# Servo payload release for multirotor drones

**Who and why**
- Operators of cargo and survey drones need to drop a slung load on command, without landing.
- The unit is a servo-driven release bolted under the aircraft. It works from a spare receiver channel.

**Load and duty**
- Carries 15 kg hanging straight down on a steel ring or nylon sling loop up to 6 mm thick.
- Holds the load with the power off.
- Releases the full load at any supply voltage in the range below.
- At 8.4 V the load is free within 0.5 s of the command.

**Size and mass**
- No more than 90 mm long, 45 mm deep below the aircraft and 55 mm wide, moving parts included, cable excluded.
- No more than 95 g with cable.

**Fits to**
- A flat plate under the aircraft, with two M3 screws in one line, put in from above. Their spacing varies from 20 to 45 mm between airframes.
- Regulated supply of 6 to 8.4 V, up to 3 A.
- A three-way receiver plug with 2.54 mm pitch, and command pulses of 1 to 2 ms. The user should not have to set end points in the transmitter.

**Environment**
- Outdoors in dry weather, with dust and dew. The user can clean and lubricate it in the field.

**Volume and maker**
- 1,500 a year.
- Made by a small machine shop that mills and turns. It builds no motors or electronics, and its finest end mill is 1.2 mm.

# The design

Directions: X runs along the servo case toward the load slot, Y points down toward the load, and Z runs along the servo's output shaft from the bracket's face. Sizes are in mm.

**What has to be carried, and what has to be moved**

1. **Two separate load cases.** Holding means 15 × 9.81 = 147 N for a whole flight, without power. Releasing means moving something under that load for a fraction of a second, on as little as 6 V.

2. **The load must not reach the servo.** The simplest release hangs the loop on a hook on the output shaft. A 6 mm loop against a 5.94 mm shaft has its centre 6 mm from the axis, so the servo would hold 147 × 6 = 0.88 N·m all flight. A strong standard servo lasts at about 0.75 N·m. I therefore hang the load across a sliding pin held on both sides of a slot. The load has no component along the pin, and the servo works only against friction.

**The pin and its slot**

3. **Slot 8.5 wide, pin in 4 mm bores.** The slot takes a 6 mm ring with room to swing. With the pin's supports taken 1.85 mm inside each face, the span is 12.2 and the moment 147 × 12.2 / 4 = 448 N·mm. On the 3.93 mm steel core (5.96 mm³) that is 75 MPa. Strength would allow a thinner pin, but its tail carries an M2 thread in a flat 1.2 above the axis. On a 3 mm pin that flat is only 1.8 wide, and the thread would break out.

4. **The surface decides whether it releases.** A steel ring on bare stainless can rub at about 0.45. That makes a pull near 88 N and 2.0 N·m at the horn, more than the servo's 1.61 N·m stall on 6 V. I plate the pin with 10 µm of electroless nickel-PTFE and take 0.2 for a dry ring and 0.12 for greased bores:
   - ring: 0.2 × 147 = 29 N
   - bores: 0.12 × (147 + 22 from the slanting link) = 20 N
   - total: about 50 N

5. **Hard under the coat.** A steel ring bears on a small spot and would dent soft stainless and crack the plating. The pin is 420 stainless, hardened over the front 25 mm. When locked, the ring can reach only the front 21.3. The tapped tail stays soft.

**Turning 90 degrees into a stroke**

6. **A standard-size digital servo, bought whole.** It brings motor, metal gears, sensor, lead and plug. It stalls at 2.26 N·m on 8.4 V and 1.61 N·m on 6 V. Pulses of 1 to 2 ms turn it 45° either side of centre.

7. **Horn radius 21.** The pin must run beside the 20.2 wide case, and its axis lies 14.3 from the servo's centre line. At either end of the swing a 21 mm horn puts its pivot at 21 × sin 45° = 14.85, so the link is within 2.2° of the pin's line.
   - A 15 mm horn would need about a third less torque, but its pivot screw's head would run into the raised crown on the servo.
   - About 17 mm would just clear and save a quarter. But the link would then lean 9° when locked, where it reaches deepest into the guide. I keep 21 for a straight link there, accept up to 28° in mid-stroke, and pay for it in torque.

8. **Torque.** The longest effective lever under load is 22.8 mm, so the pin needs 50 × 22.8 = 1.14 N·m. With up to 0.05 for the pivots that is 53% of stall on 8.4 V and 74% on 6 V. It exceeds the lasting 0.75 N·m, but only during a stroke.

9. **Stroke 29.7.** Locked, the tip stands 9.1 beyond the jaw, so the pin must creep back 12.8 before it leaves the jaw's inner face. Open, 6.9 of it is still in the guide. The slot is clear after 59° of horn travel.

10. **No stops within the command range.** A servo driven against a stop stalls and heats. The link's small end therefore runs into a pocket in the guide block. The pocket leaves 0.3 even with the horn half a spline tooth off and the servo at the front of its window. Its floor is 1 above the pin's axis, so the bore keeps a lip on each side that overlaps the plated pin by 0.24 and holds it when fully open.

**One bracket from airframe to jaw**

11. **Milled in one piece from 7075-T6.** A bent sheet bracket would need a separate guide block and jaw, and their bores would have to be lined up. Here one pass bores the 15.35 long guide and the 3.7 thick jaw together. At 1,500 a year milling suits the shop, and there is no casting tool to wait for.

12. **Thin web, thick hook.** The web is 3, the guide and hook 11, the foot 2.
    - Web: the load hangs 5.5 from its middle plane, 147 × 5.5 = 809 N·mm. About 9 mm of web remains beside the window, screw holes and lightening hole (13.5 mm³). That gives 60 MPa, about 65 with direct tension.
    - Foot: with the airframe screws 20 apart, the front one's share of the load can reach 147 × 42 / 20 = 309 N. At the foot's root that gives 309 × 4 = 1,236 N·mm, over about 20 mm of length 93 MPa.
   - Rail between window and foot: that front screw can sit 22 behind the load. The foot and the web's edge beside it (about 14 mm³) then see 147 × 22 / 14, about 230 MPa, if the web's other edge gives no help.
    - 7075-T6 yields near 500 MPa.

13. **Two 22 × 3.4 slots in the foot.** They accept M3 screws from 16 to 53 apart. Servo, horn and hook stand in a driver's way from below, so the screws come through the plate into nuts held against the foot.

**The small linkage pieces**

14. **Link: 304 sheet, 1.21 thick.** At stall the shortest lever is 11.2, with the horn half a spline tooth off, so it sees 2.26 / 0.0112 = 202 N. The small eye's walls (2.1 × 1.21) carry that at 79 MPa.

15. **Spacer: turned 7075.** Its spigot lets the M3 screw clamp tight while the link stays free, with 0.29 of float.

16. **Horn: 6061-T6, anodised red** so that its position is easy to see. It has a broached 25-tooth socket, a centre screw and an M2 clamp screw across a slit.

**How each piece is made**

- Bracket: milled from the foot's side in one holding, faced from the other, bored, slotted, pocketed, tumbled, clear anodised.
- Pin: sawn, turned, milled flat and tapped, hardened, centreless ground to 3.93, polished, plated to 3.95.
- Link: laser-cut with small eyes, then drilled and reamed in a jig.
- Spacer: turned from bar and tumbled.
- Horn: milled, cross-drilled, undercut, broached, slit with the 1.2 mm end mill, anodised.
- Bought: servo with lead and plug, screws, washers, twist tie for the spare lead.

**Assembly and service**

1. Screw the link to the pin with the shouldered M2 screw.
2. Grease pin, bores and eyes, and slide the pin into the guide from behind.
3. Put the servo through the window and fit four M3 screws with washers.
4. Drive the servo to 1.5 ms. Fit the spacer, then the horn on the tooth nearest upright, then the centre, clamp and pivot screws. All machine screws get thread-locker.
5. Run from 1 to 2 ms, then drop 15 kg from a steel ring on 6 V.

Fresh grease goes in through the pocket. To change a worn pin, undo its one screw and draw it out through the jaw. Set the receiver's fail-safe to locked.

**Check against the brief**

| Target | Verdict |
|---|---|
| 15 kg held | Met for a still load: 75 MPa in the pin, about 230 MPa in the bracket at the worst screw position, against a yield near 500. Jerks in flight, fatigue and the notch at the window's corner must still be worked out; if they ask too much, the rail must be deeper |
| Held with power off | Load acts across the pin. Friction in the gears and on the pin keeps it still; creep under vibration is to be tested |
| Release at 6 to 8.4 V | 74% of stall on 6 V while greased, on assumed friction; to be tested |
| Free within 0.5 s at 8.4 V | About 59 / (375 × 0.47) = 0.33 s; to be tested |
| 90 × 45 × 55 | Met: 81 × 40 × 47 over the whole swing |
| 95 g | Met: 84 g estimated |
| Ring or nylon sling to 6 mm | Met for size: slot 8.5. The sling's friction on the pin isn't worked out, so it needs its own drop test on 6 V |
| M3 screws 20 to 45 apart | Met: 16 to 53, with M3 nuts that the user supplies |
| 3 A, plug, 1 to 2 ms, no end points | Plug, pulses and end points met. A stalled servo draws about the full 3 A, with no margin, so the current is to be tested |
| Dust and dew | To be tested: the slide is open, cleaned and greased by the user, and the servo has no water rating |
| 1,500 a year | Suits milling and turning, with laser cutting, hardening, centreless grinding and coating bought in; not costed |

**Weak spots**

- With all grease gone, the pull rises to about 64 N and the torque to 1.5 N·m, over 90% of stall on 6 V. That is too close for assumed friction: if a drop with dry bores fails, the horn must shrink to about 17.
- Once the coat wears through, the pin must be changed: a steel ring can then need 2.0 N·m, and on 6 V the load stays on. How many drops the coat lasts must be measured, and a change interval set from it, before release.
- Pulses shorter than 1 ms can drive the link into the pocket's end. For receivers that send them, the pocket must be longer, and wider too, as the link leans more there.

design.py (build123d, millimetres) builds the pieces and their assembly, and ends with product, the parts list, where each made piece names the folder of its shop programs. Its other words: bodies: what moves as one, the first standing still; joins: how the copies of a body hold; joints: a tree, each at 0 in the pose drawn; flexible: thin and springy; loops: pins that close a linkage; cables: drawn only; order: each copy with the way it comes from, and how far; show: about six seconds of the product at work; stands: false if it is held, hung or bolted down; mounted: what a wall, door or bench holds; part_of: the larger machine; in_place: wound, tied or threaded where it sits; carries: the load of its use; yearly: how many are made in a year; spec: the ratings, loads, sizes and flows of such a product; drives: what moves each axis; tools: tool points with their payload.

FILE: design.py
"""Payload release for drones: a bought standard servo draws a pin across the slot of a milled bracket."""

import math

from build123d import *


# The servo's frame: X toward the hook, Y toward the slot's mouth, Z along the output shaft, Z = 0 on the bracket's face.
# Names that end in _X, _Y or _Z are places in that frame.

# ---- Bracket
WEB_T, HOOK_T, FOOT_W, FOOT_T = 3, 11, 14.7, 2
BASE_Y, RAIL_Y, BLOCK_Y, JAW_Y, HOOK_Y = -15, 12.5, 18.3, 17.9, -1.5
TAIL_X, BLOCK_X, FOOT_X, NOSE_X = -27.8, 15.4, 37.5, 43
SLOT_X, SLOT_Y, SLOT_W = 35, 6, 8.5
JAW_TIP_X, JAW_BELLY, JAW_R, WAIST, NOSE_Y = 41.6, (44.7, 10.5), 15, (39.3, -2.4), -7
HOOK_BACK_X = 26.8
OPENING = [(28.7, -12.6, 3), (40.3, -12.6, 3), (40.3, -7.8, 3), (36.4, 0.2, 2.7), (28.7, -6.6, 3)]
WINDOW_L, WINDOW_W, WINDOW_R = 41.4, 20.9, 1.7  # takes a standard servo, 40.5 x 20.2
MOUNT_L, MOUNT_W, MOUNT_D = 48.6, 10, 3  # standard servo pattern, M3
FOOT_SLOT_L, FOOT_SLOT_W, FOOT_SLOT_Z = 22, 3.4, 10.3  # for M3 screws into the airframe
FOOT_SLOT_XS = (22.3, -12.5)
PIN_Y, PIN_Z, PIN_BORE = 14.3, 7, 4
# The link's eye and its screw run into a pocket of the guide block, so that nothing meets in the servo's whole travel,
# even with the horn half a spline tooth off and the servo at the front of its window.
# The pocket's floor lies well above the pin's axis: the bore keeps two lips there, which hold the fully opened pin even once they are tumbled.
POCKET_X, POCKET_W, POCKET_FLOOR = 21.3, 5.2, 1
EDGE = 0.3

# ---- Release pin, link and spacer
# The pin is plated with electroless nickel-PTFE, a dry lubricant on which the sling and both bores slide.
# It is hardened from the tip back, so that a steel ring does not dent it under the coat; the tapped tail stays soft.
PIN_COAT, PIN_PLAY, PIN_HARD_L = 0.01, 0.05, 25  # the pin is drawn as ground, and has this play once plated
PIN_D, PIN_L, PIN_TAIL, PIN_FLAT_L, PIN_THREAD = PIN_BORE - PIN_PLAY - 2 * PIN_COAT, 35.5, 2.6, 6.2, 2
TAPER_L, TAPER_ANGLE, TIP_R = 1.5, 10, 0.5  # a loaded pin sags 0.06 and climbs into the jaw on this slight taper
PIN_FLAT = 1.2  # above the axis, so that the link clears the pocket's floor
LINK_L, LINK_T, LINK_W, LINK_FILLET = 14.5, 1.21, 2.4, 1.5
BIG_EYE_D, BIG_BORE, SMALL_EYE_D, SMALL_BORE = 7, 4, 4.6, 2.5
PIVOT_L, PIVOT_PLAY = 1.5, 0.05  # the link floats 0.3 on both pivots, which takes up the horn's height
STEP_THREAD_L = 2.2  # the screw in the pin's tail ends inside the pin, and so enters the bore with it
SPACER_D, SPACER_BORE, SPIGOT_EDGE = 6, 3, 0.1

# ---- Horn
HORN_R, HORN_ANGLE, HORN_UPRIGHT, HORN_OPEN = 21, 73, 90, 37
HORN_Z, HORN_H, HUB_D, ARM_W, ARM_T, ARM_FLARE = 10.3, 6, 14, 7.6, 3.5, 6
HORN_BOSS_D, HORN_BOSS_H, HORN_BOSS_BLEND, HORN_THREAD = 5.8, 1.7, 0.75, 3
HORN_CBORE_D, HORN_CBORE_H, HORN_HOLE = 6.2, 1.6, 3.2
SOCKET_H, SOCKET_PILOT, SOCKET_PLAY, SOCKET_LEAD_IN = 3.2, 5.2, 0.02, 0.4  # takes the standard 25-tooth servo spline
RUN_OUT_D, RUN_OUT_W = 6.2, 0.8  # an undercut at the socket's floor, where the broach ends and its chips break off
SLIT_W, SLIT_END = 1.2, 11.5  # as wide as the finest end mill
CLAMP_X, CLAMP_H, CLAMP_SEAT, CLAMP_CBORE, CLAMP_HOLE, CLAMP_THREAD = 4.9, 1.7, 2.9, 4.1, 2.2, 2

# ---- Servo, bought whole with its lead and plug
SWING = 45  # to either side of the middle, for pulses of 1 to 2 ms
OUTPUT_X = -10.2
CASE_L, CASE_W, CASE_R, DRAFT, SEAM = 40.5, 20.2, 0.5, 0.6, 0.3
BOTTOM_Z, NOTCH_Z, BEVEL_Z, LOW_SEAM_Z, SEAM_Z, TAB_Z = -31, -29.2, -27.2, -25, -3.8, -1
SHOULDER_Z, CROWN_Z, RIDGE_Z, COLLAR_Z = 5.2, 7, 8.2, 8.7
CROWN_X, CROWN_R, LOBE_X, LOBE_R, RIDGE_R, COLLAR_R, CROWN_DRAFT = 0.5, 9.3, 9.5, 5, 3, 6.5, 5
TAB_L, TAB_R, TAB_HOLE, TAB_SLOT = 54, 0.8, 4.4, 2.8
PAD_L, PAD_W = 52, 16.4  # the pads on which the tabs bear, solid under the washers
BEVEL_SIDE, BEVEL_END, NOTCH_X, NOTCH_Y, NOTCH_R = 1, 0.7, 15.3, 5.6, 2
CASE_SCREW_L, CASE_SCREW_W = 35.4, 15.2
SPLINE_TEETH, SPLINE_D, SPLINE_ROOT_D = 25, 5.94, 5.1  # standard 25-tooth servo spline
SHAFT_THREAD, SHAFT_THREAD_L, SHAFT_PLAY = 3, 6, 0.04

# ---- Lead
WIRE_D, LEAD_Z = 1.4, -26.4
GROMMET_W, GROMMET_H, GROMMET_L, LEAD_STRAIGHT = 5.6, 2.6, 1.5, 4.5  # the tab screws and their driver pass beside it
PLUG_L, PLUG_W, PLUG_T, PLUG_PITCH = 14, 7.9, 2.7, 2.54  # JR servo plug
PLUG_AT, PLUG_ANGLE, TIE_AT, TIE_ANGLE, HANK_H = (52.6, 38.2, PLUG_W / 2), 110, (57.7, 28.2, 2.5), 15, 2.5
TIE_W, TIE_T, TIE_GAP, TIE_TWIST, TIE_TAILS = 2.4, 0.3, (6.4, 4.4), 4.5, ((89, 18.5), (-54, 11.5))

# ---- What follows from the sizes
LOW_L, LOW_W = (size - 2 * (SEAM_Z - LOW_SEAM_Z) * math.tan(math.radians(DRAFT)) for size in (CASE_L, CASE_W))
HORN_RANGE = (HORN_UPRIGHT - SWING - HORN_ANGLE, HORN_UPRIGHT + SWING - HORN_ANGLE)
LINK_Z = PIN_Z + PIN_FLAT
SPACER_L = HORN_Z + HORN_H - ARM_T - HORN_BOSS_H - LINK_Z - PIVOT_L
ELBOW_X = OUTPUT_X + HORN_R * math.cos(math.radians(HORN_ANGLE))
ELBOW_Y = HORN_R * math.sin(math.radians(HORN_ANGLE))
LINK_ANGLE = math.degrees(math.asin((PIN_Y - ELBOW_Y) / LINK_L))
WRIST_X = ELBOW_X + LINK_L * math.cos(math.radians(LINK_ANGLE))
SHAFT_END_Z = HORN_Z + SOCKET_H
OUTPUT_L = SHAFT_END_Z - SHOULDER_Z

UP = (Align.CENTER, Align.CENTER, Align.MIN)
DOWN = (Align.CENTER, Align.CENTER, Align.MAX)


# ================================================================ Sketches that several pieces use
def level(z):
    return Plane.XY.offset(z)


def polar(r, degrees):
    return r * math.cos(math.radians(degrees)), r * math.sin(math.radians(degrees))


def rounded(corners):
    """A closed outline through (x, y, corner radius)."""
    with BuildSketch() as outline:
        with BuildLine():
            FilletPolyline([c[:2] for c in corners], radius=[c[2] for c in corners], close=True)
        make_face()
    return outline.sketch if outline.face().normal_at().Z > 0 else Sketch([-outline.face()])


def section(points):
    """Half of a round piece's section, from (radius, z), ready to revolve about Z."""
    with BuildSketch(Plane.XZ) as half:
        Polygon(*points, align=None)
    return half.sketch


def spline_points(play=0):
    """The corners of the spline's outline, with a tooth on X. Crest and root each take a fifth of the pitch."""
    root, tip = SPLINE_ROOT_D / 2 + play, SPLINE_D / 2 + play
    tooth = ((root, -0.4), (tip, -0.1), (tip, 0.1), (root, 0.4))
    return [polar(r, (k + share) * 360 / SPLINE_TEETH) for k in range(SPLINE_TEETH) for r, share in tooth]


# ================================================================ Bracket and linkage
def bracket_outline():
    near, far = SLOT_X - SLOT_W / 2, SLOT_X + SLOT_W / 2
    plate = rounded([(TAIL_X, BASE_Y, 0.5), (NOSE_X, BASE_Y, NOSE_X - FOOT_X), (NOSE_X, NOSE_Y, 4), (*WAIST, 3.5), (*JAW_BELLY, JAW_R),
                     (JAW_TIP_X, JAW_Y, 1.2), (far, JAW_Y, 0.8), (far, SLOT_Y, 0), (near, SLOT_Y, 0), (near, BLOCK_Y, 0.5),
                     (BLOCK_X, BLOCK_Y, 1.3), (BLOCK_X, RAIL_Y, 2.5), (TAIL_X, RAIL_Y, 8.5)])
    with BuildSketch() as outline:
        add(plate)
        with Locations((SLOT_X, SLOT_Y)):
            Circle(SLOT_W / 2, mode=Mode.SUBTRACT)
    return outline.sketch


def hook_zone():
    """Where the bracket keeps the full thickness of guide block and hook."""
    under, beyond = WINDOW_W / 2, NOSE_X + 10
    return rounded([(BLOCK_X, under, 0), (HOOK_BACK_X, under, 3.5), (HOOK_BACK_X, HOOK_Y, 7.8), (beyond, HOOK_Y, 0), (beyond, beyond, 0), (BLOCK_X, beyond, 0)])


def foot_zone():
    with BuildSketch() as zone:
        with Locations((TAIL_X, BASE_Y)):
            Rectangle(FOOT_X - TAIL_X, FOOT_T, align=Align.MIN)
    return zone.sketch


def pocket_outline():
    with BuildSketch() as outline:
        with Locations((BLOCK_X, PIN_Y)):
            SlotCenterToCenter(2 * (POCKET_X - BLOCK_X), POCKET_W)
    return outline.sketch


def make_bracket():
    outline = bracket_outline()
    with BuildPart() as bracket:
        extrude(outline & hook_zone(), HOOK_T)
        chamfer(bracket.faces().sort_by(Axis.Z)[-1].edges(), EDGE)
        extrude(outline, WEB_T)
        extrude(outline & foot_zone(), FOOT_W)
        extrude(rounded(OPENING), WEB_T, mode=Mode.SUBTRACT)
        with BuildSketch():
            RectangleRounded(WINDOW_L, WINDOW_W, WINDOW_R)
        extrude(amount=WEB_T, mode=Mode.SUBTRACT)
        chamfer(bracket.faces().sort_by(Axis.Z)[0].edges(), EDGE)
        with GridLocations(MOUNT_L, MOUNT_W, 2, 2):
            Cylinder(MOUNT_D / 2, WEB_T, align=UP, mode=Mode.SUBTRACT)
        with BuildSketch(Plane.YZ.offset(BLOCK_X)):
            with Locations((PIN_Y, PIN_Z)):
                Circle(PIN_BORE / 2)
        extrude(amount=JAW_BELLY[0] - BLOCK_X, mode=Mode.SUBTRACT)
        extrude(level(PIN_Z + POCKET_FLOOR) * pocket_outline(), HOOK_T, mode=Mode.SUBTRACT)
        with BuildSketch(Plane.XZ.offset(-BASE_Y)):
            with Locations([(x, FOOT_SLOT_Z) for x in FOOT_SLOT_XS]):
                SlotOverall(FOOT_SLOT_L, FOOT_SLOT_W)
        extrude(amount=-FOOT_T, mode=Mode.SUBTRACT)
    return bracket.part


def make_release_pin():
    """Along X, with the link's pivot at the origin."""
    with BuildPart() as pin:
        with BuildSketch(Plane.YZ.offset(-PIN_TAIL)):
            Circle(PIN_D / 2)
        extrude(amount=PIN_L - TAPER_L)
        extrude(pin.faces().sort_by(Axis.X)[-1], TAPER_L, taper=TAPER_ANGLE)
        fillet(pin.faces().sort_by(Axis.X)[-1].edges(), TIP_R)
        chamfer(pin.faces().sort_by(Axis.X)[0].edges(), EDGE)
        with Locations((-PIN_TAIL, 0, PIN_FLAT)):
            Box(PIN_FLAT_L, PIN_D, PIN_D, align=(Align.MIN, Align.CENTER, Align.MIN), mode=Mode.SUBTRACT)
        Hole(PIN_THREAD / 2)
    return pin.part


def link_outline():
    with BuildSketch() as outline:
        Circle(BIG_EYE_D / 2)
        with Locations((LINK_L, 0)):
            Circle(SMALL_EYE_D / 2)
        Rectangle(LINK_L, LINK_W, align=(Align.MIN, Align.CENTER))
        fillet([v for v in outline.vertices() if abs(abs(v.Y) - LINK_W / 2) < 1e-3], LINK_FILLET)
    return outline.sketch


def make_link():
    with BuildPart() as link:
        extrude(link_outline(), LINK_T)
        Hole(BIG_BORE / 2)
        with Locations((LINK_L, 0)):
            Hole(SMALL_BORE / 2)
    return link.part


def spacer_profile():
    spigot, outside, top = (BIG_BORE - PIVOT_PLAY) / 2, SPACER_D / 2, PIVOT_L + SPACER_L
    return [(spigot - SPIGOT_EDGE, 0), (spigot, SPIGOT_EDGE), (spigot, PIVOT_L), (outside, PIVOT_L), (outside, top)]


def make_spacer():
    with BuildPart() as spacer:
        revolve(section([(0, 0), *spacer_profile(), (0, PIVOT_L + SPACER_L)]), Axis.Z)
        Hole(SPACER_BORE / 2 + PIVOT_PLAY)
    return spacer.part


def horn_outline():
    with BuildSketch() as outline:
        Circle(HUB_D / 2)
        with Locations((HORN_R / 2, 0)):
            SlotCenterToCenter(HORN_R, ARM_W)
        fillet([v for v in outline.vertices() if abs(abs(v.Y) - ARM_W / 2) < 1e-3 and v.X < HUB_D / 2], ARM_FLARE)
    return outline.sketch


def make_horn():
    """The arm points along X; the hub's underside lies on Z = 0."""
    under = HORN_H - ARM_T
    with BuildPart() as horn:
        extrude(level(under) * horn_outline(), ARM_T)
        chamfer(horn.faces().sort_by(Axis.Z)[-1].edges(), EDGE)
        Cylinder(HUB_D / 2, under, align=UP)
        with Locations((HORN_R, 0, under)):
            Cylinder(HORN_BOSS_D / 2, HORN_BOSS_H, align=DOWN)
            Hole(HORN_THREAD / 2)
        fillet([e for e in horn.edges().filter_by(GeomType.CIRCLE).filter_by_position(Axis.Z, under - 0.01, under + 0.01)
                if math.isclose(e.radius, HORN_BOSS_D / 2)], HORN_BOSS_BLEND)
        with BuildSketch():
            Polygon(*spline_points(SOCKET_PLAY), align=None)
            Circle(SOCKET_PILOT / 2)
        extrude(amount=SOCKET_H, mode=Mode.SUBTRACT)
        Cone(SOCKET_PILOT / 2 + SOCKET_LEAD_IN, 0, SOCKET_PILOT / 2 + SOCKET_LEAD_IN, align=UP, mode=Mode.SUBTRACT)
        with Locations((0, 0, SOCKET_H)):
            Cylinder(RUN_OUT_D / 2, RUN_OUT_W, align=DOWN, mode=Mode.SUBTRACT)
        with Locations((0, 0, HORN_H)):
            CounterBoreHole(HORN_HOLE / 2, HORN_CBORE_D / 2, HORN_CBORE_H)
        with BuildSketch():
            with Locations((SLIT_END / 2, 0)):
                SlotCenterToCenter(SLIT_END, SLIT_W)
        extrude(amount=HORN_H, mode=Mode.SUBTRACT)
        for d, start, length in ((CLAMP_CBORE, CLAMP_SEAT, HUB_D), (CLAMP_HOLE, 0, CLAMP_SEAT), (CLAMP_THREAD, 0, -HUB_D)):
            with BuildSketch(Plane.XZ.offset(start)):
                with Locations((CLAMP_X, CLAMP_H)):
                    Circle(d / 2)
            extrude(amount=length, mode=Mode.SUBTRACT)
    return horn.part


# ================================================================ Bought parts: their outsides only, without gears, windings or contacts
def pan_screw(d, length, head_d, head_h, shoulder=None):
    """Cross-recessed pan head; the origin is under the head."""
    r = head_d / 2
    with BuildPart() as screw:
        Cylinder(d / 2, length, align=DOWN)
        chamfer(screw.edges().sort_by(Axis.Z)[0], 0.12 * d)
        Cylinder(r, head_h, align=UP)
        fillet(screw.edges().sort_by(Axis.Z)[-1], 0.55 * head_h)
        if shoulder:
            Cylinder(shoulder[0] / 2, shoulder[1], align=DOWN)
        with Locations((0, 0, head_h)):
            Cone(0.1 * r, 0.4 * r, 0.7 * head_h, align=DOWN, mode=Mode.SUBTRACT)
        for plane in (Plane.XZ, Plane.YZ):
            with BuildSketch(plane):
                Polygon((-0.7 * r, head_h), (-0.2 * r, 0.2 * head_h), (0.2 * r, 0.2 * head_h), (0.7 * r, head_h), align=None)
            extrude(amount=0.14 * r, both=True, mode=Mode.SUBTRACT)
    return screw.part


def socket_screw(d, length, head_d, head_h, key, button=False):
    with BuildPart() as screw:
        Cylinder(d / 2, length, align=DOWN)
        chamfer(screw.edges().sort_by(Axis.Z)[0], 0.12 * d)
        Cylinder(head_d / 2, head_h, align=UP)
        fillet(screw.edges().sort_by(Axis.Z)[-1], 0.85 * head_h if button else 0.1 * d)
        with BuildSketch(level(head_h)):
            RegularPolygon(key / 2, 6, major_radius=False)
        extrude(amount=-0.6 * head_h, mode=Mode.SUBTRACT)
    return screw.part


def ring(bore, outside, width):
    with BuildPart() as piece:
        Cylinder(outside / 2, width, align=UP)
        Hole(bore / 2)
    return piece.part


def make_servo_case():
    """Top cover, middle case and bottom cover as one, with the case screws' heads and the grommet; in the servo's frame."""
    case_screw = pan_screw(2, 4, 3.5, 1.4)
    with BuildPart() as case:
        # Top cover, with the crown over the gears and the collar round the output
        with BuildSketch(level(SEAM_Z)):
            RectangleRounded(CASE_L, CASE_W, CASE_R)
        extrude(amount=SHOULDER_Z - SEAM_Z, taper=DRAFT)
        chamfer(case.faces().sort_by(Axis.Z)[-1].edges(), EDGE)
        with BuildSketch(level(SHOULDER_Z)):
            with Locations(((OUTPUT_X + CROWN_X) / 2, 0)):
                SlotCenterToCenter(CROWN_X - OUTPUT_X, 2 * CROWN_R)
            with Locations((LOBE_X, 0)):
                Circle(LOBE_R)
        extrude(amount=CROWN_Z - SHOULDER_Z, taper=CROWN_DRAFT)
        with BuildSketch(level(CROWN_Z)):
            with Locations(((OUTPUT_X + LOBE_X) / 2, 0)):
                SlotCenterToCenter(LOBE_X - OUTPUT_X, 2 * RIDGE_R)
        extrude(amount=RIDGE_Z - CROWN_Z, taper=CROWN_DRAFT)
        with Locations((OUTPUT_X, 0, CROWN_Z)):
            Cone(COLLAR_R, COLLAR_R - EDGE, COLLAR_Z - CROWN_Z, align=UP)
        with Locations((OUTPUT_X, 0, SHOULDER_Z)):
            Cylinder((SPLINE_D + SHAFT_PLAY) / 2, OUTPUT_L, align=UP, mode=Mode.SUBTRACT)

        # Mounting tabs with their pads and keyholes
        with BuildSketch(level(SEAM_Z)):
            RectangleRounded(TAB_L, CASE_W, TAB_R)
        extrude(amount=TAB_Z - SEAM_Z, taper=DRAFT)
        with BuildSketch(level(TAB_Z)):
            RectangleRounded(PAD_L, PAD_W, CASE_R)
        extrude(amount=-TAB_Z, taper=2)
        with BuildSketch(level(SEAM_Z)):
            with GridLocations(MOUNT_L, MOUNT_W, 2, 2):
                Circle(TAB_HOLE / 2)
            with GridLocations(TAB_L, MOUNT_W, 2, 2):
                Rectangle(TAB_L - MOUNT_L, TAB_SLOT)
        extrude(amount=-SEAM_Z, taper=-DRAFT, mode=Mode.SUBTRACT)

        # Middle case and bottom cover, with a seam above each
        with BuildSketch(level(SEAM_Z)):
            RectangleRounded(CASE_L, CASE_W, CASE_R)
        extrude(amount=LOW_SEAM_Z - SEAM_Z, taper=DRAFT)
        for z, inset_end, inset_side in ((LOW_SEAM_Z, 0, 0), (BEVEL_Z, 0, 0), (BOTTOM_Z, BEVEL_END, BEVEL_SIDE)):
            with BuildSketch(level(z)):
                RectangleRounded(LOW_L - 2 * inset_end, LOW_W - 2 * inset_side, CASE_R)
        loft(ruled=True)
        for z, length, width in ((SEAM_Z, CASE_L, CASE_W), (LOW_SEAM_Z + SEAM, LOW_L, LOW_W)):
            with BuildSketch(level(z)):
                Rectangle(length + 1, width + 1)
                RectangleRounded(length - 2 * SEAM, width - 2 * SEAM, CASE_R, mode=Mode.SUBTRACT)
            extrude(amount=-SEAM, mode=Mode.SUBTRACT)

        # The case screws' heads in their corner notches
        with BuildSketch(level(BOTTOM_Z)):
            with GridLocations(2 * NOTCH_X + CASE_W, 2 * NOTCH_Y + CASE_W, 2, 2):
                RectangleRounded(CASE_W, CASE_W, NOTCH_R)
        extrude(amount=NOTCH_Z - BOTTOM_Z, mode=Mode.SUBTRACT)
        with Locations(Plane.YX.offset(-NOTCH_Z)), GridLocations(CASE_SCREW_W, CASE_SCREW_L, 2, 2):
            add(case_screw)

        # Grommet, with the way for the flat lead
        wall = Plane((-LOW_L / 2, 0, LEAD_Z), x_dir=(0, 1, 0), z_dir=(-1, 0, 0))
        with BuildSketch(wall.offset(-BEVEL_END)):
            RectangleRounded(GROMMET_W, GROMMET_H, 1)
        extrude(amount=BEVEL_END + GROMMET_L)
        with BuildSketch(wall):
            SlotCenterToCenter(2 * WIRE_D, WIRE_D)
        extrude(amount=GROMMET_L, mode=Mode.SUBTRACT)
    return case.part


def make_servo_output():
    """The shaft from the case's shoulder upward, splined above the collar."""
    journal = COLLAR_Z - SHOULDER_Z
    with BuildPart() as shaft:
        Cylinder(SPLINE_D / 2, OUTPUT_L, align=UP)
        chamfer(shaft.edges().sort_by(Axis.Z)[-1], EDGE)
        with BuildSketch(level(journal)):
            Circle(SPLINE_D)
            Polygon(*spline_points(), align=None, mode=Mode.SUBTRACT)
        extrude(amount=OUTPUT_L - journal, mode=Mode.SUBTRACT)
        with Locations((0, 0, OUTPUT_L)):
            Hole(SHAFT_THREAD / 2, SHAFT_THREAD_L)
    return shaft.part


def make_plug():
    """On edge; the wires enter at X = 0."""
    with BuildPart() as plug:
        Box(PLUG_L, PLUG_T, PLUG_W, align=(Align.MIN, Align.CENTER, Align.CENTER))
        chamfer(plug.edges().filter_by(Axis.X).group_by(Axis.Y)[-1], 0.6)  # keys it in the receiver
        for x, size, depth in ((0, 1.7, 3), (PLUG_L, 1, -6)):
            with BuildSketch(Plane.YZ.offset(x)):
                with GridLocations(0, PLUG_PITCH, 1, 3):
                    Rectangle(size, size)
            extrude(amount=depth, mode=Mode.SUBTRACT)
        with BuildSketch(Plane.XZ.offset(PLUG_T / 2)):
            with Locations((0.6 * PLUG_L, 0)), GridLocations(0, PLUG_PITCH, 1, 3):
                Rectangle(3, 1.6)
        extrude(amount=-0.5, mode=Mode.SUBTRACT)
    return plug.part


def make_twist_tie():
    """The band goes round the hank, which runs along Y."""
    edge = TIE_GAP[0] / 2
    with BuildPart() as tie:
        with BuildSketch(Plane.XZ):
            RectangleRounded(TIE_GAP[0] + 2 * TIE_T, TIE_GAP[1] + 2 * TIE_T, 0.7 + TIE_T)
            RectangleRounded(*TIE_GAP, 0.7, mode=Mode.SUBTRACT)
        extrude(amount=TIE_W / 2, both=True)
        with BuildSketch(Plane.YZ.offset(edge + TIE_T / 2)) as strands:
            Ellipse(TIE_W / 2, 0.6)
        add(Solid.extrude_linear_with_rotation(strands.sketch.face(), (edge, 0, 0), (TIE_TWIST, 0, 0), 360))
        with BuildSketch(level(-TIE_T / 2)):
            with Locations((edge + TIE_TWIST, 0)):
                Circle(TIE_W / 2 + 0.2)
                for angle, length in TIE_TAILS:
                    Rectangle(length, TIE_W, rotation=angle, align=(Align.MIN, Align.CENTER))
        extrude(amount=TIE_T)
    return tie.part


# ================================================================ Assembly
SERVO = Location(Plane((0, 0, -BASE_Y), x_dir=(0, -1, 0), z_dir=(-1, 0, 0)))


def at(x=0, y=0, z=0, turn=0, flip=False):
    """A place in the servo's frame."""
    return SERVO * Pos(x, y, z) * Rot(0, 0, turn) * Rot(180 * flip, 0, 0)


ON_HORN = at(OUTPUT_X, 0, HORN_Z, HORN_ANGLE)
WASHER_T = 0.5
MOUNTS = [(sx * MOUNT_L / 2, sy * MOUNT_W / 2) for sx in (1, -1) for sy in (1, -1)]

if __name__ == "__main__":
    servo_screw, washer = pan_screw(MOUNT_D, 8, 5.3, 1.8), ring(3.2, 7, WASHER_T)
    assembly = Compound(children=[
        at() * make_bracket(),  # Bracket-1
        at(WRIST_X, PIN_Y, PIN_Z) * make_release_pin(),  # Release pin-1
        at(ELBOW_X, ELBOW_Y, LINK_Z + (PIVOT_L - LINK_T) / 2, LINK_ANGLE) * make_link(),  # Link-1
        at(WRIST_X, PIN_Y, LINK_Z + PIVOT_L) * pan_screw(PIN_THREAD, PIVOT_L + STEP_THREAD_L, 3.8, 1.5, (SMALL_BORE - PIVOT_PLAY, PIVOT_L)),  # Pin pivot screw-1
        at(ELBOW_X, ELBOW_Y, LINK_Z) * make_spacer(),  # Spacer-1
        at(ELBOW_X, ELBOW_Y, LINK_Z, 20, flip=True) * servo_screw,  # Horn pivot screw-1
        ON_HORN * make_horn(),  # Horn-1
        ON_HORN * Pos(0, 0, HORN_H - HORN_CBORE_H) * socket_screw(SHAFT_THREAD, 6, 5.7, 1.65, 2, button=True),  # Horn screw-1
        ON_HORN * Pos(CLAMP_X, -CLAMP_SEAT, CLAMP_H) * Rot(90, 0, 0) * socket_screw(CLAMP_THREAD, 6, 3.8, 2, 1.5),  # Clamp screw-1
        *[at(x, y, SEAM_Z, flip=True) * washer for x, y in MOUNTS],  # Washer
        *[at(x, y, SEAM_Z - WASHER_T, flip=True) * servo_screw for x, y in MOUNTS],  # Servo screw
        at() * make_servo_case(),  # Servo case-1
        at(OUTPUT_X, 0, SHOULDER_Z, HORN_ANGLE) * make_servo_output(),  # Servo output-1
        Pos(PLUG_AT) * Rot(0, 0, PLUG_ANGLE) * make_plug(),  # Plug-1
        Pos(TIE_AT) * Rot(0, 0, TIE_ANGLE) * make_twist_tie(),  # Twist tie-1
    ])


# ================================================================ Product
def point(x, y, z):
    return [round(v, 4) for v in at(x, y, z).position]


def way(x, y, z):
    return [-z, -x, y]


def pin_x(turn):
    x, y = polar(HORN_R, HORN_ANGLE + turn)
    return OUTPUT_X + x + math.sqrt(LINK_L ** 2 - (y - PIN_Y) ** 2)


def made(folder, material, finish):
    return {"folder": folder, "material": material, "finish": finish}


def bought(name, material, finish, grams, *threads):
    return {"bought": name, "material": material, "finish": finish, "grams": grams, **({"threads": list(threads)} if threads else {})}


def thread(d, pitch, start, end, male=True):
    return {"male": male, "d": d, "pitch": pitch, "from": [0, 0, start], "to": [0, 0, end]}


def hinge(name, on, moves, x, y, z, **more):
    return {"name": name, "type": "hinge", "on": on, "moves": moves, "at": point(x, y, z), "axis": way(0, 0, 1), **more}


def put(*copies, side=None, travel=0):
    return {"put": list(copies), **({"from": side, "travel": travel} if side else {})}


def group(name, *steps):
    return {"group": name, "steps": list(steps)}


def each(name, count):
    return [f"{name}-{k + 1}" for k in range(count)]


def lead_core(core, finish):
    """One core of the flat lead, from the grommet through the hank to the plug; core is -1, 0 or 1 from the floor up."""
    def in_tie(strand):
        x, y = polar(strand * (WIRE_D + 0.15), TIE_ANGLE)
        return TIE_AT[0] + x, TIE_AT[1] + y, HANK_H

    def lying(*points):
        return [(x, y, HANK_H) for x, y in points]

    path = [(27.7, 32, 14.8), (30.7, 37.6, 13.1), (36.1, 44.6, 9.6), (41.3, 48.2, 6.1), (46, 46, 3.8), *lying((50.2, 39.5)), in_tie(-1.5),
            *lying((55.2, 21), (53.8, 13.7), (53.6, 5.9), (55.1, 0), (58.1, -4.1), (62, -5.4), (65.6, -3.6), (67.1, 0.5), (66.5, 7.6), (64, 17.5)), in_tie(1.5),
            *lying((58.9, 39.9), (59.8, 49.7), (59.7, 55.4), (56.2, 58.4), (52.4, 56), (52.2, 51), (54.6, 42.5)), in_tie(0.5),
            *lying((62.2, 17.5), (64.9, 7.6), (65.5, 1), (64.4, -2.5), (61.6, -3.7), (58.4, -1.8), (56.4, 2), (55.5, 7), (55.7, 13), (57.1, 21)), in_tie(-0.5)]
    ahead = (*polar(1, PLUG_ANGLE), 0)
    plug = [PLUG_AT[0] + 2.5 * ahead[0], PLUG_AT[1] + 2.5 * ahead[1], PLUG_AT[2] + core * PLUG_PITCH]
    nose = (-LOW_L / 2 - LEAD_STRAIGHT, core * WIRE_D, LEAD_Z)
    through = [["frame", point(x, *nose[1:]), way(-1, 0, 0)] for x in (-LOW_L / 2, nose[0])]
    points = [point(*nose), *([x, y, z + core * WIRE_D] for x, y, z in path), plug]
    for before, here, after in zip(points, points[1:], points[2:]):
        heading = (Vector(here) - Vector(before)).normalized() + (Vector(after) - Vector(here)).normalized()
        through.append(["frame", here, list(heading.normalized())])
    through.append(["frame", plug, list(ahead)])
    return {"d": WIRE_D, "finish": finish, "through": through}


ABOVE, BELOW = way(0, 0, 1), way(0, 0, -1)
SERVO_NAME = "hobby servo JX PDI-HV5523MG, standard size, digital, metal gears, 2 ball bearings, 6 to 8.4 V, 2.26 N m and 3 A at stall"
LOW_PAN_M3 = bought("low pan head screw M3 x 8, cross recess", "steel", "nickel", 0.7, thread(MOUNT_D, 0.5, 0, -8))
STROKE = pin_x(HORN_RANGE[0]) - pin_x(HORN_RANGE[1])

product = {
    "name": "Servo payload release for drones",
    "yearly": 1500,
    "pieces": {
        "Bracket": made("bracket", "aluminium 7075-T6", "#d4d6da anodised aluminium"),
        "Release pin": made("release_pin", "stainless steel 420", "nickel"),
        "Link": made("link", "stainless steel 304", "stainless steel"),
        "Spacer": made("spacer", "aluminium 7075-T6", "aluminium"),
        "Horn": made("horn", "aluminium 6061-T6", "#c01820 anodised aluminium"),
        "Servo case": bought(SERVO_NAME, "PA6-GF30", "black plastic", 54),  # 56 g with output and plug
        "Servo output": bought(SERVO_NAME, "steel", "steel", 1.5, thread(SHAFT_THREAD, 0.5, OUTPUT_L, OUTPUT_L - SHAFT_THREAD_L, male=False)),
        "Servo screw": LOW_PAN_M3,
        "Washer": {"bought": "ISO7089 M3", "finish": "nickel"},
        "Horn screw": {"bought": "ISO7380 M3x6"},
        "Clamp screw": {"bought": "ISO4762 M2x6", "finish": "blackened steel"},
        "Horn pivot screw": LOW_PAN_M3,
        "Pin pivot screw": bought("hardened pan head step screw M2 x 2.2, shoulder 2.45 x 1.5, cross recess", "hardened steel, 40 HRC", "nickel", 0.2,
                                  thread(PIN_THREAD, 0.4, -PIVOT_L, -PIVOT_L - STEP_THREAD_L)),
        "Plug": bought("JR servo plug, 3 crimp contacts at 2.54 mm, 3 A", "PBT", "black plastic", 0.5),
        "Twist tie": {**bought("twist tie, foil on wire, 2.4 x 65", "steel wire in foil", "gold", 0.1), "flexible": True},
    },
    "bodies": {
        "frame": ["Bracket-1"],
        "output": ["Servo output-1", "Horn-1", "Horn screw-1", "Clamp screw-1", "Spacer-1", "Horn pivot screw-1"],
        "link": ["Link-1"],
        "pin": ["Release pin-1", "Pin pivot screw-1"],
    },
    # Every machine screw goes in with medium thread-locker.
    # The slide is greased: the nickel-PTFE plated pin runs in PTFE grease in both anodised bores, and so do the link's pivots.
    # It is greased again through the guide block's pocket; where the grease is gone, the pin runs on its coat.
    "joins": [["Horn-1", "Servo output-1", "clamp"]],
    "joints": [
        hinge("horn", "frame", "output", OUTPUT_X, 0, CROWN_Z, range=list(HORN_RANGE)),
        hinge("link", "output", "link", ELBOW_X, ELBOW_Y, LINK_Z + PIVOT_L / 2),
        {"name": "pin", "type": "slide", "on": "frame", "moves": "pin", "at": point(BLOCK_X + 8, PIN_Y, PIN_Z), "axis": way(1, 0, 0),
         "range": [round(pin_x(HORN_RANGE[1]) - WRIST_X - 0.05, 1), round(pin_x(HORN_RANGE[0]) - WRIST_X + 0.05, 1)]},
    ],
    "loops": [{"between": ["link", "pin"], "at": point(WRIST_X, PIN_Y, LINK_Z + PIVOT_L / 2), "axis": way(0, 0, 1)}],
    # The servo gives 2.26 N m (23 kg cm) at stall on 8.4 V and 1.61 N m on 6 V, about a third of stall for good, and turns 60 degrees in 0.16 s.
    # Holding the load takes no torque. The servo works only for the moment of a stroke, against the friction on the pin's nickel-PTFE coat.
    "drives": [{"joint": "horn", "by": ["Servo case-1", "Servo output-1"], "rated": 0.75, "peak": 2.26, "speed": 375, "brake": False}],
    "tools": [{"on": "Release pin-1", "at": point(SLOT_X, PIN_Y, PIN_Z), "payload_kg": 15}],
    # Rail: 8.4 V (6 V at the least), 3 A at stall, from the aircraft's regulator through the plug and the red and brown cores.
    # Motor, driver and position sensor are the servo's own.
    # Command: pulses on the orange core; 1 ms locks, 2 ms opens. Neither end meets a stop, so no end points have to be set.
    # There is no brake, fan or stop button; the receiver's fail-safe is "locked".
    "cables": [lead_core(1, "#ffa010 plastic"), lead_core(0, "#e02818 plastic"), lead_core(-1, "#6b3428 plastic")],
    "order": [
        group("slide", put("Release pin-1"), put("Link-1", side=ABOVE, travel=5), put("Pin pivot screw-1", side=ABOVE, travel=8)),
        put("Bracket-1"),
        put("@slide", side=way(-1, 0, 0), travel=30),  # with grease on the pin, in both bores and in the link's eyes
        put("Servo case-1", "Servo output-1", side=BELOW, travel=18),
        put(*each("Washer", 4), side=BELOW, travel=30),
        put(*each("Servo screw", 4), side=BELOW, travel=38),
        put("Spacer-1", side=ABOVE, travel=10),
        put("Horn-1", side=ABOVE, travel=10),  # on the tooth that is nearest to upright at 1.5 ms
        put("Horn screw-1", side=ABOVE, travel=10),
        put("Clamp screw-1", side=way(*polar(1, HORN_ANGLE - 90), 0), travel=10),
        put("Horn pivot screw-1", side=BELOW, travel=12),
        put("Plug-1", side=[0, 0, 1], travel=10),
        {"put": ["Twist tie-1"], "in_place": "tied"},
    ],
    "show": [
        {"move": {"horn": HORN_RANGE[0]}, "seconds": 0.8},
        {"move": {"horn": HORN_OPEN}, "seconds": 1.6},
        {"move": {"horn": HORN_RANGE[0]}, "seconds": 1.6},
        {"move": {"horn": HORN_RANGE[1]}, "seconds": 0.8},
        {"move": {"horn": 0}, "seconds": 1.2},
    ],
    "carries": [{"on": ["Release pin-1"], "newtons": 147, "way": way(0, 1, 0)}],  # 15 kg on the sling; in flight the slot's mouth faces down
    "stands": False,
    "mounted": ["Bracket-1"],
    "part_of": "multirotor drone",
    "spec": {
        "grams": 84,
        "volts": 8.4,
        "watts": 25,
        "work": [  # what the servo gives for one stroke, not for good: the pull in reserve for a pin whose coat has worn through
            {"drive": "horn", "by": "motor", "out": "pin", "travel": round(STROKE), "newtons": 64, "rated": 1610},  # a sling, on 6 V
            {"drive": "horn", "by": "motor", "out": "pin", "travel": round(STROKE), "newtons": 90, "rated": 2260},  # a steel ring, on 8.4 V
        ],
        "loads": [{"on": "Release pin-1", "newtons": 147, "way": way(0, 1, 0), "at": point(SLOT_X, PIN_Y, PIN_Z)}],
    },
}
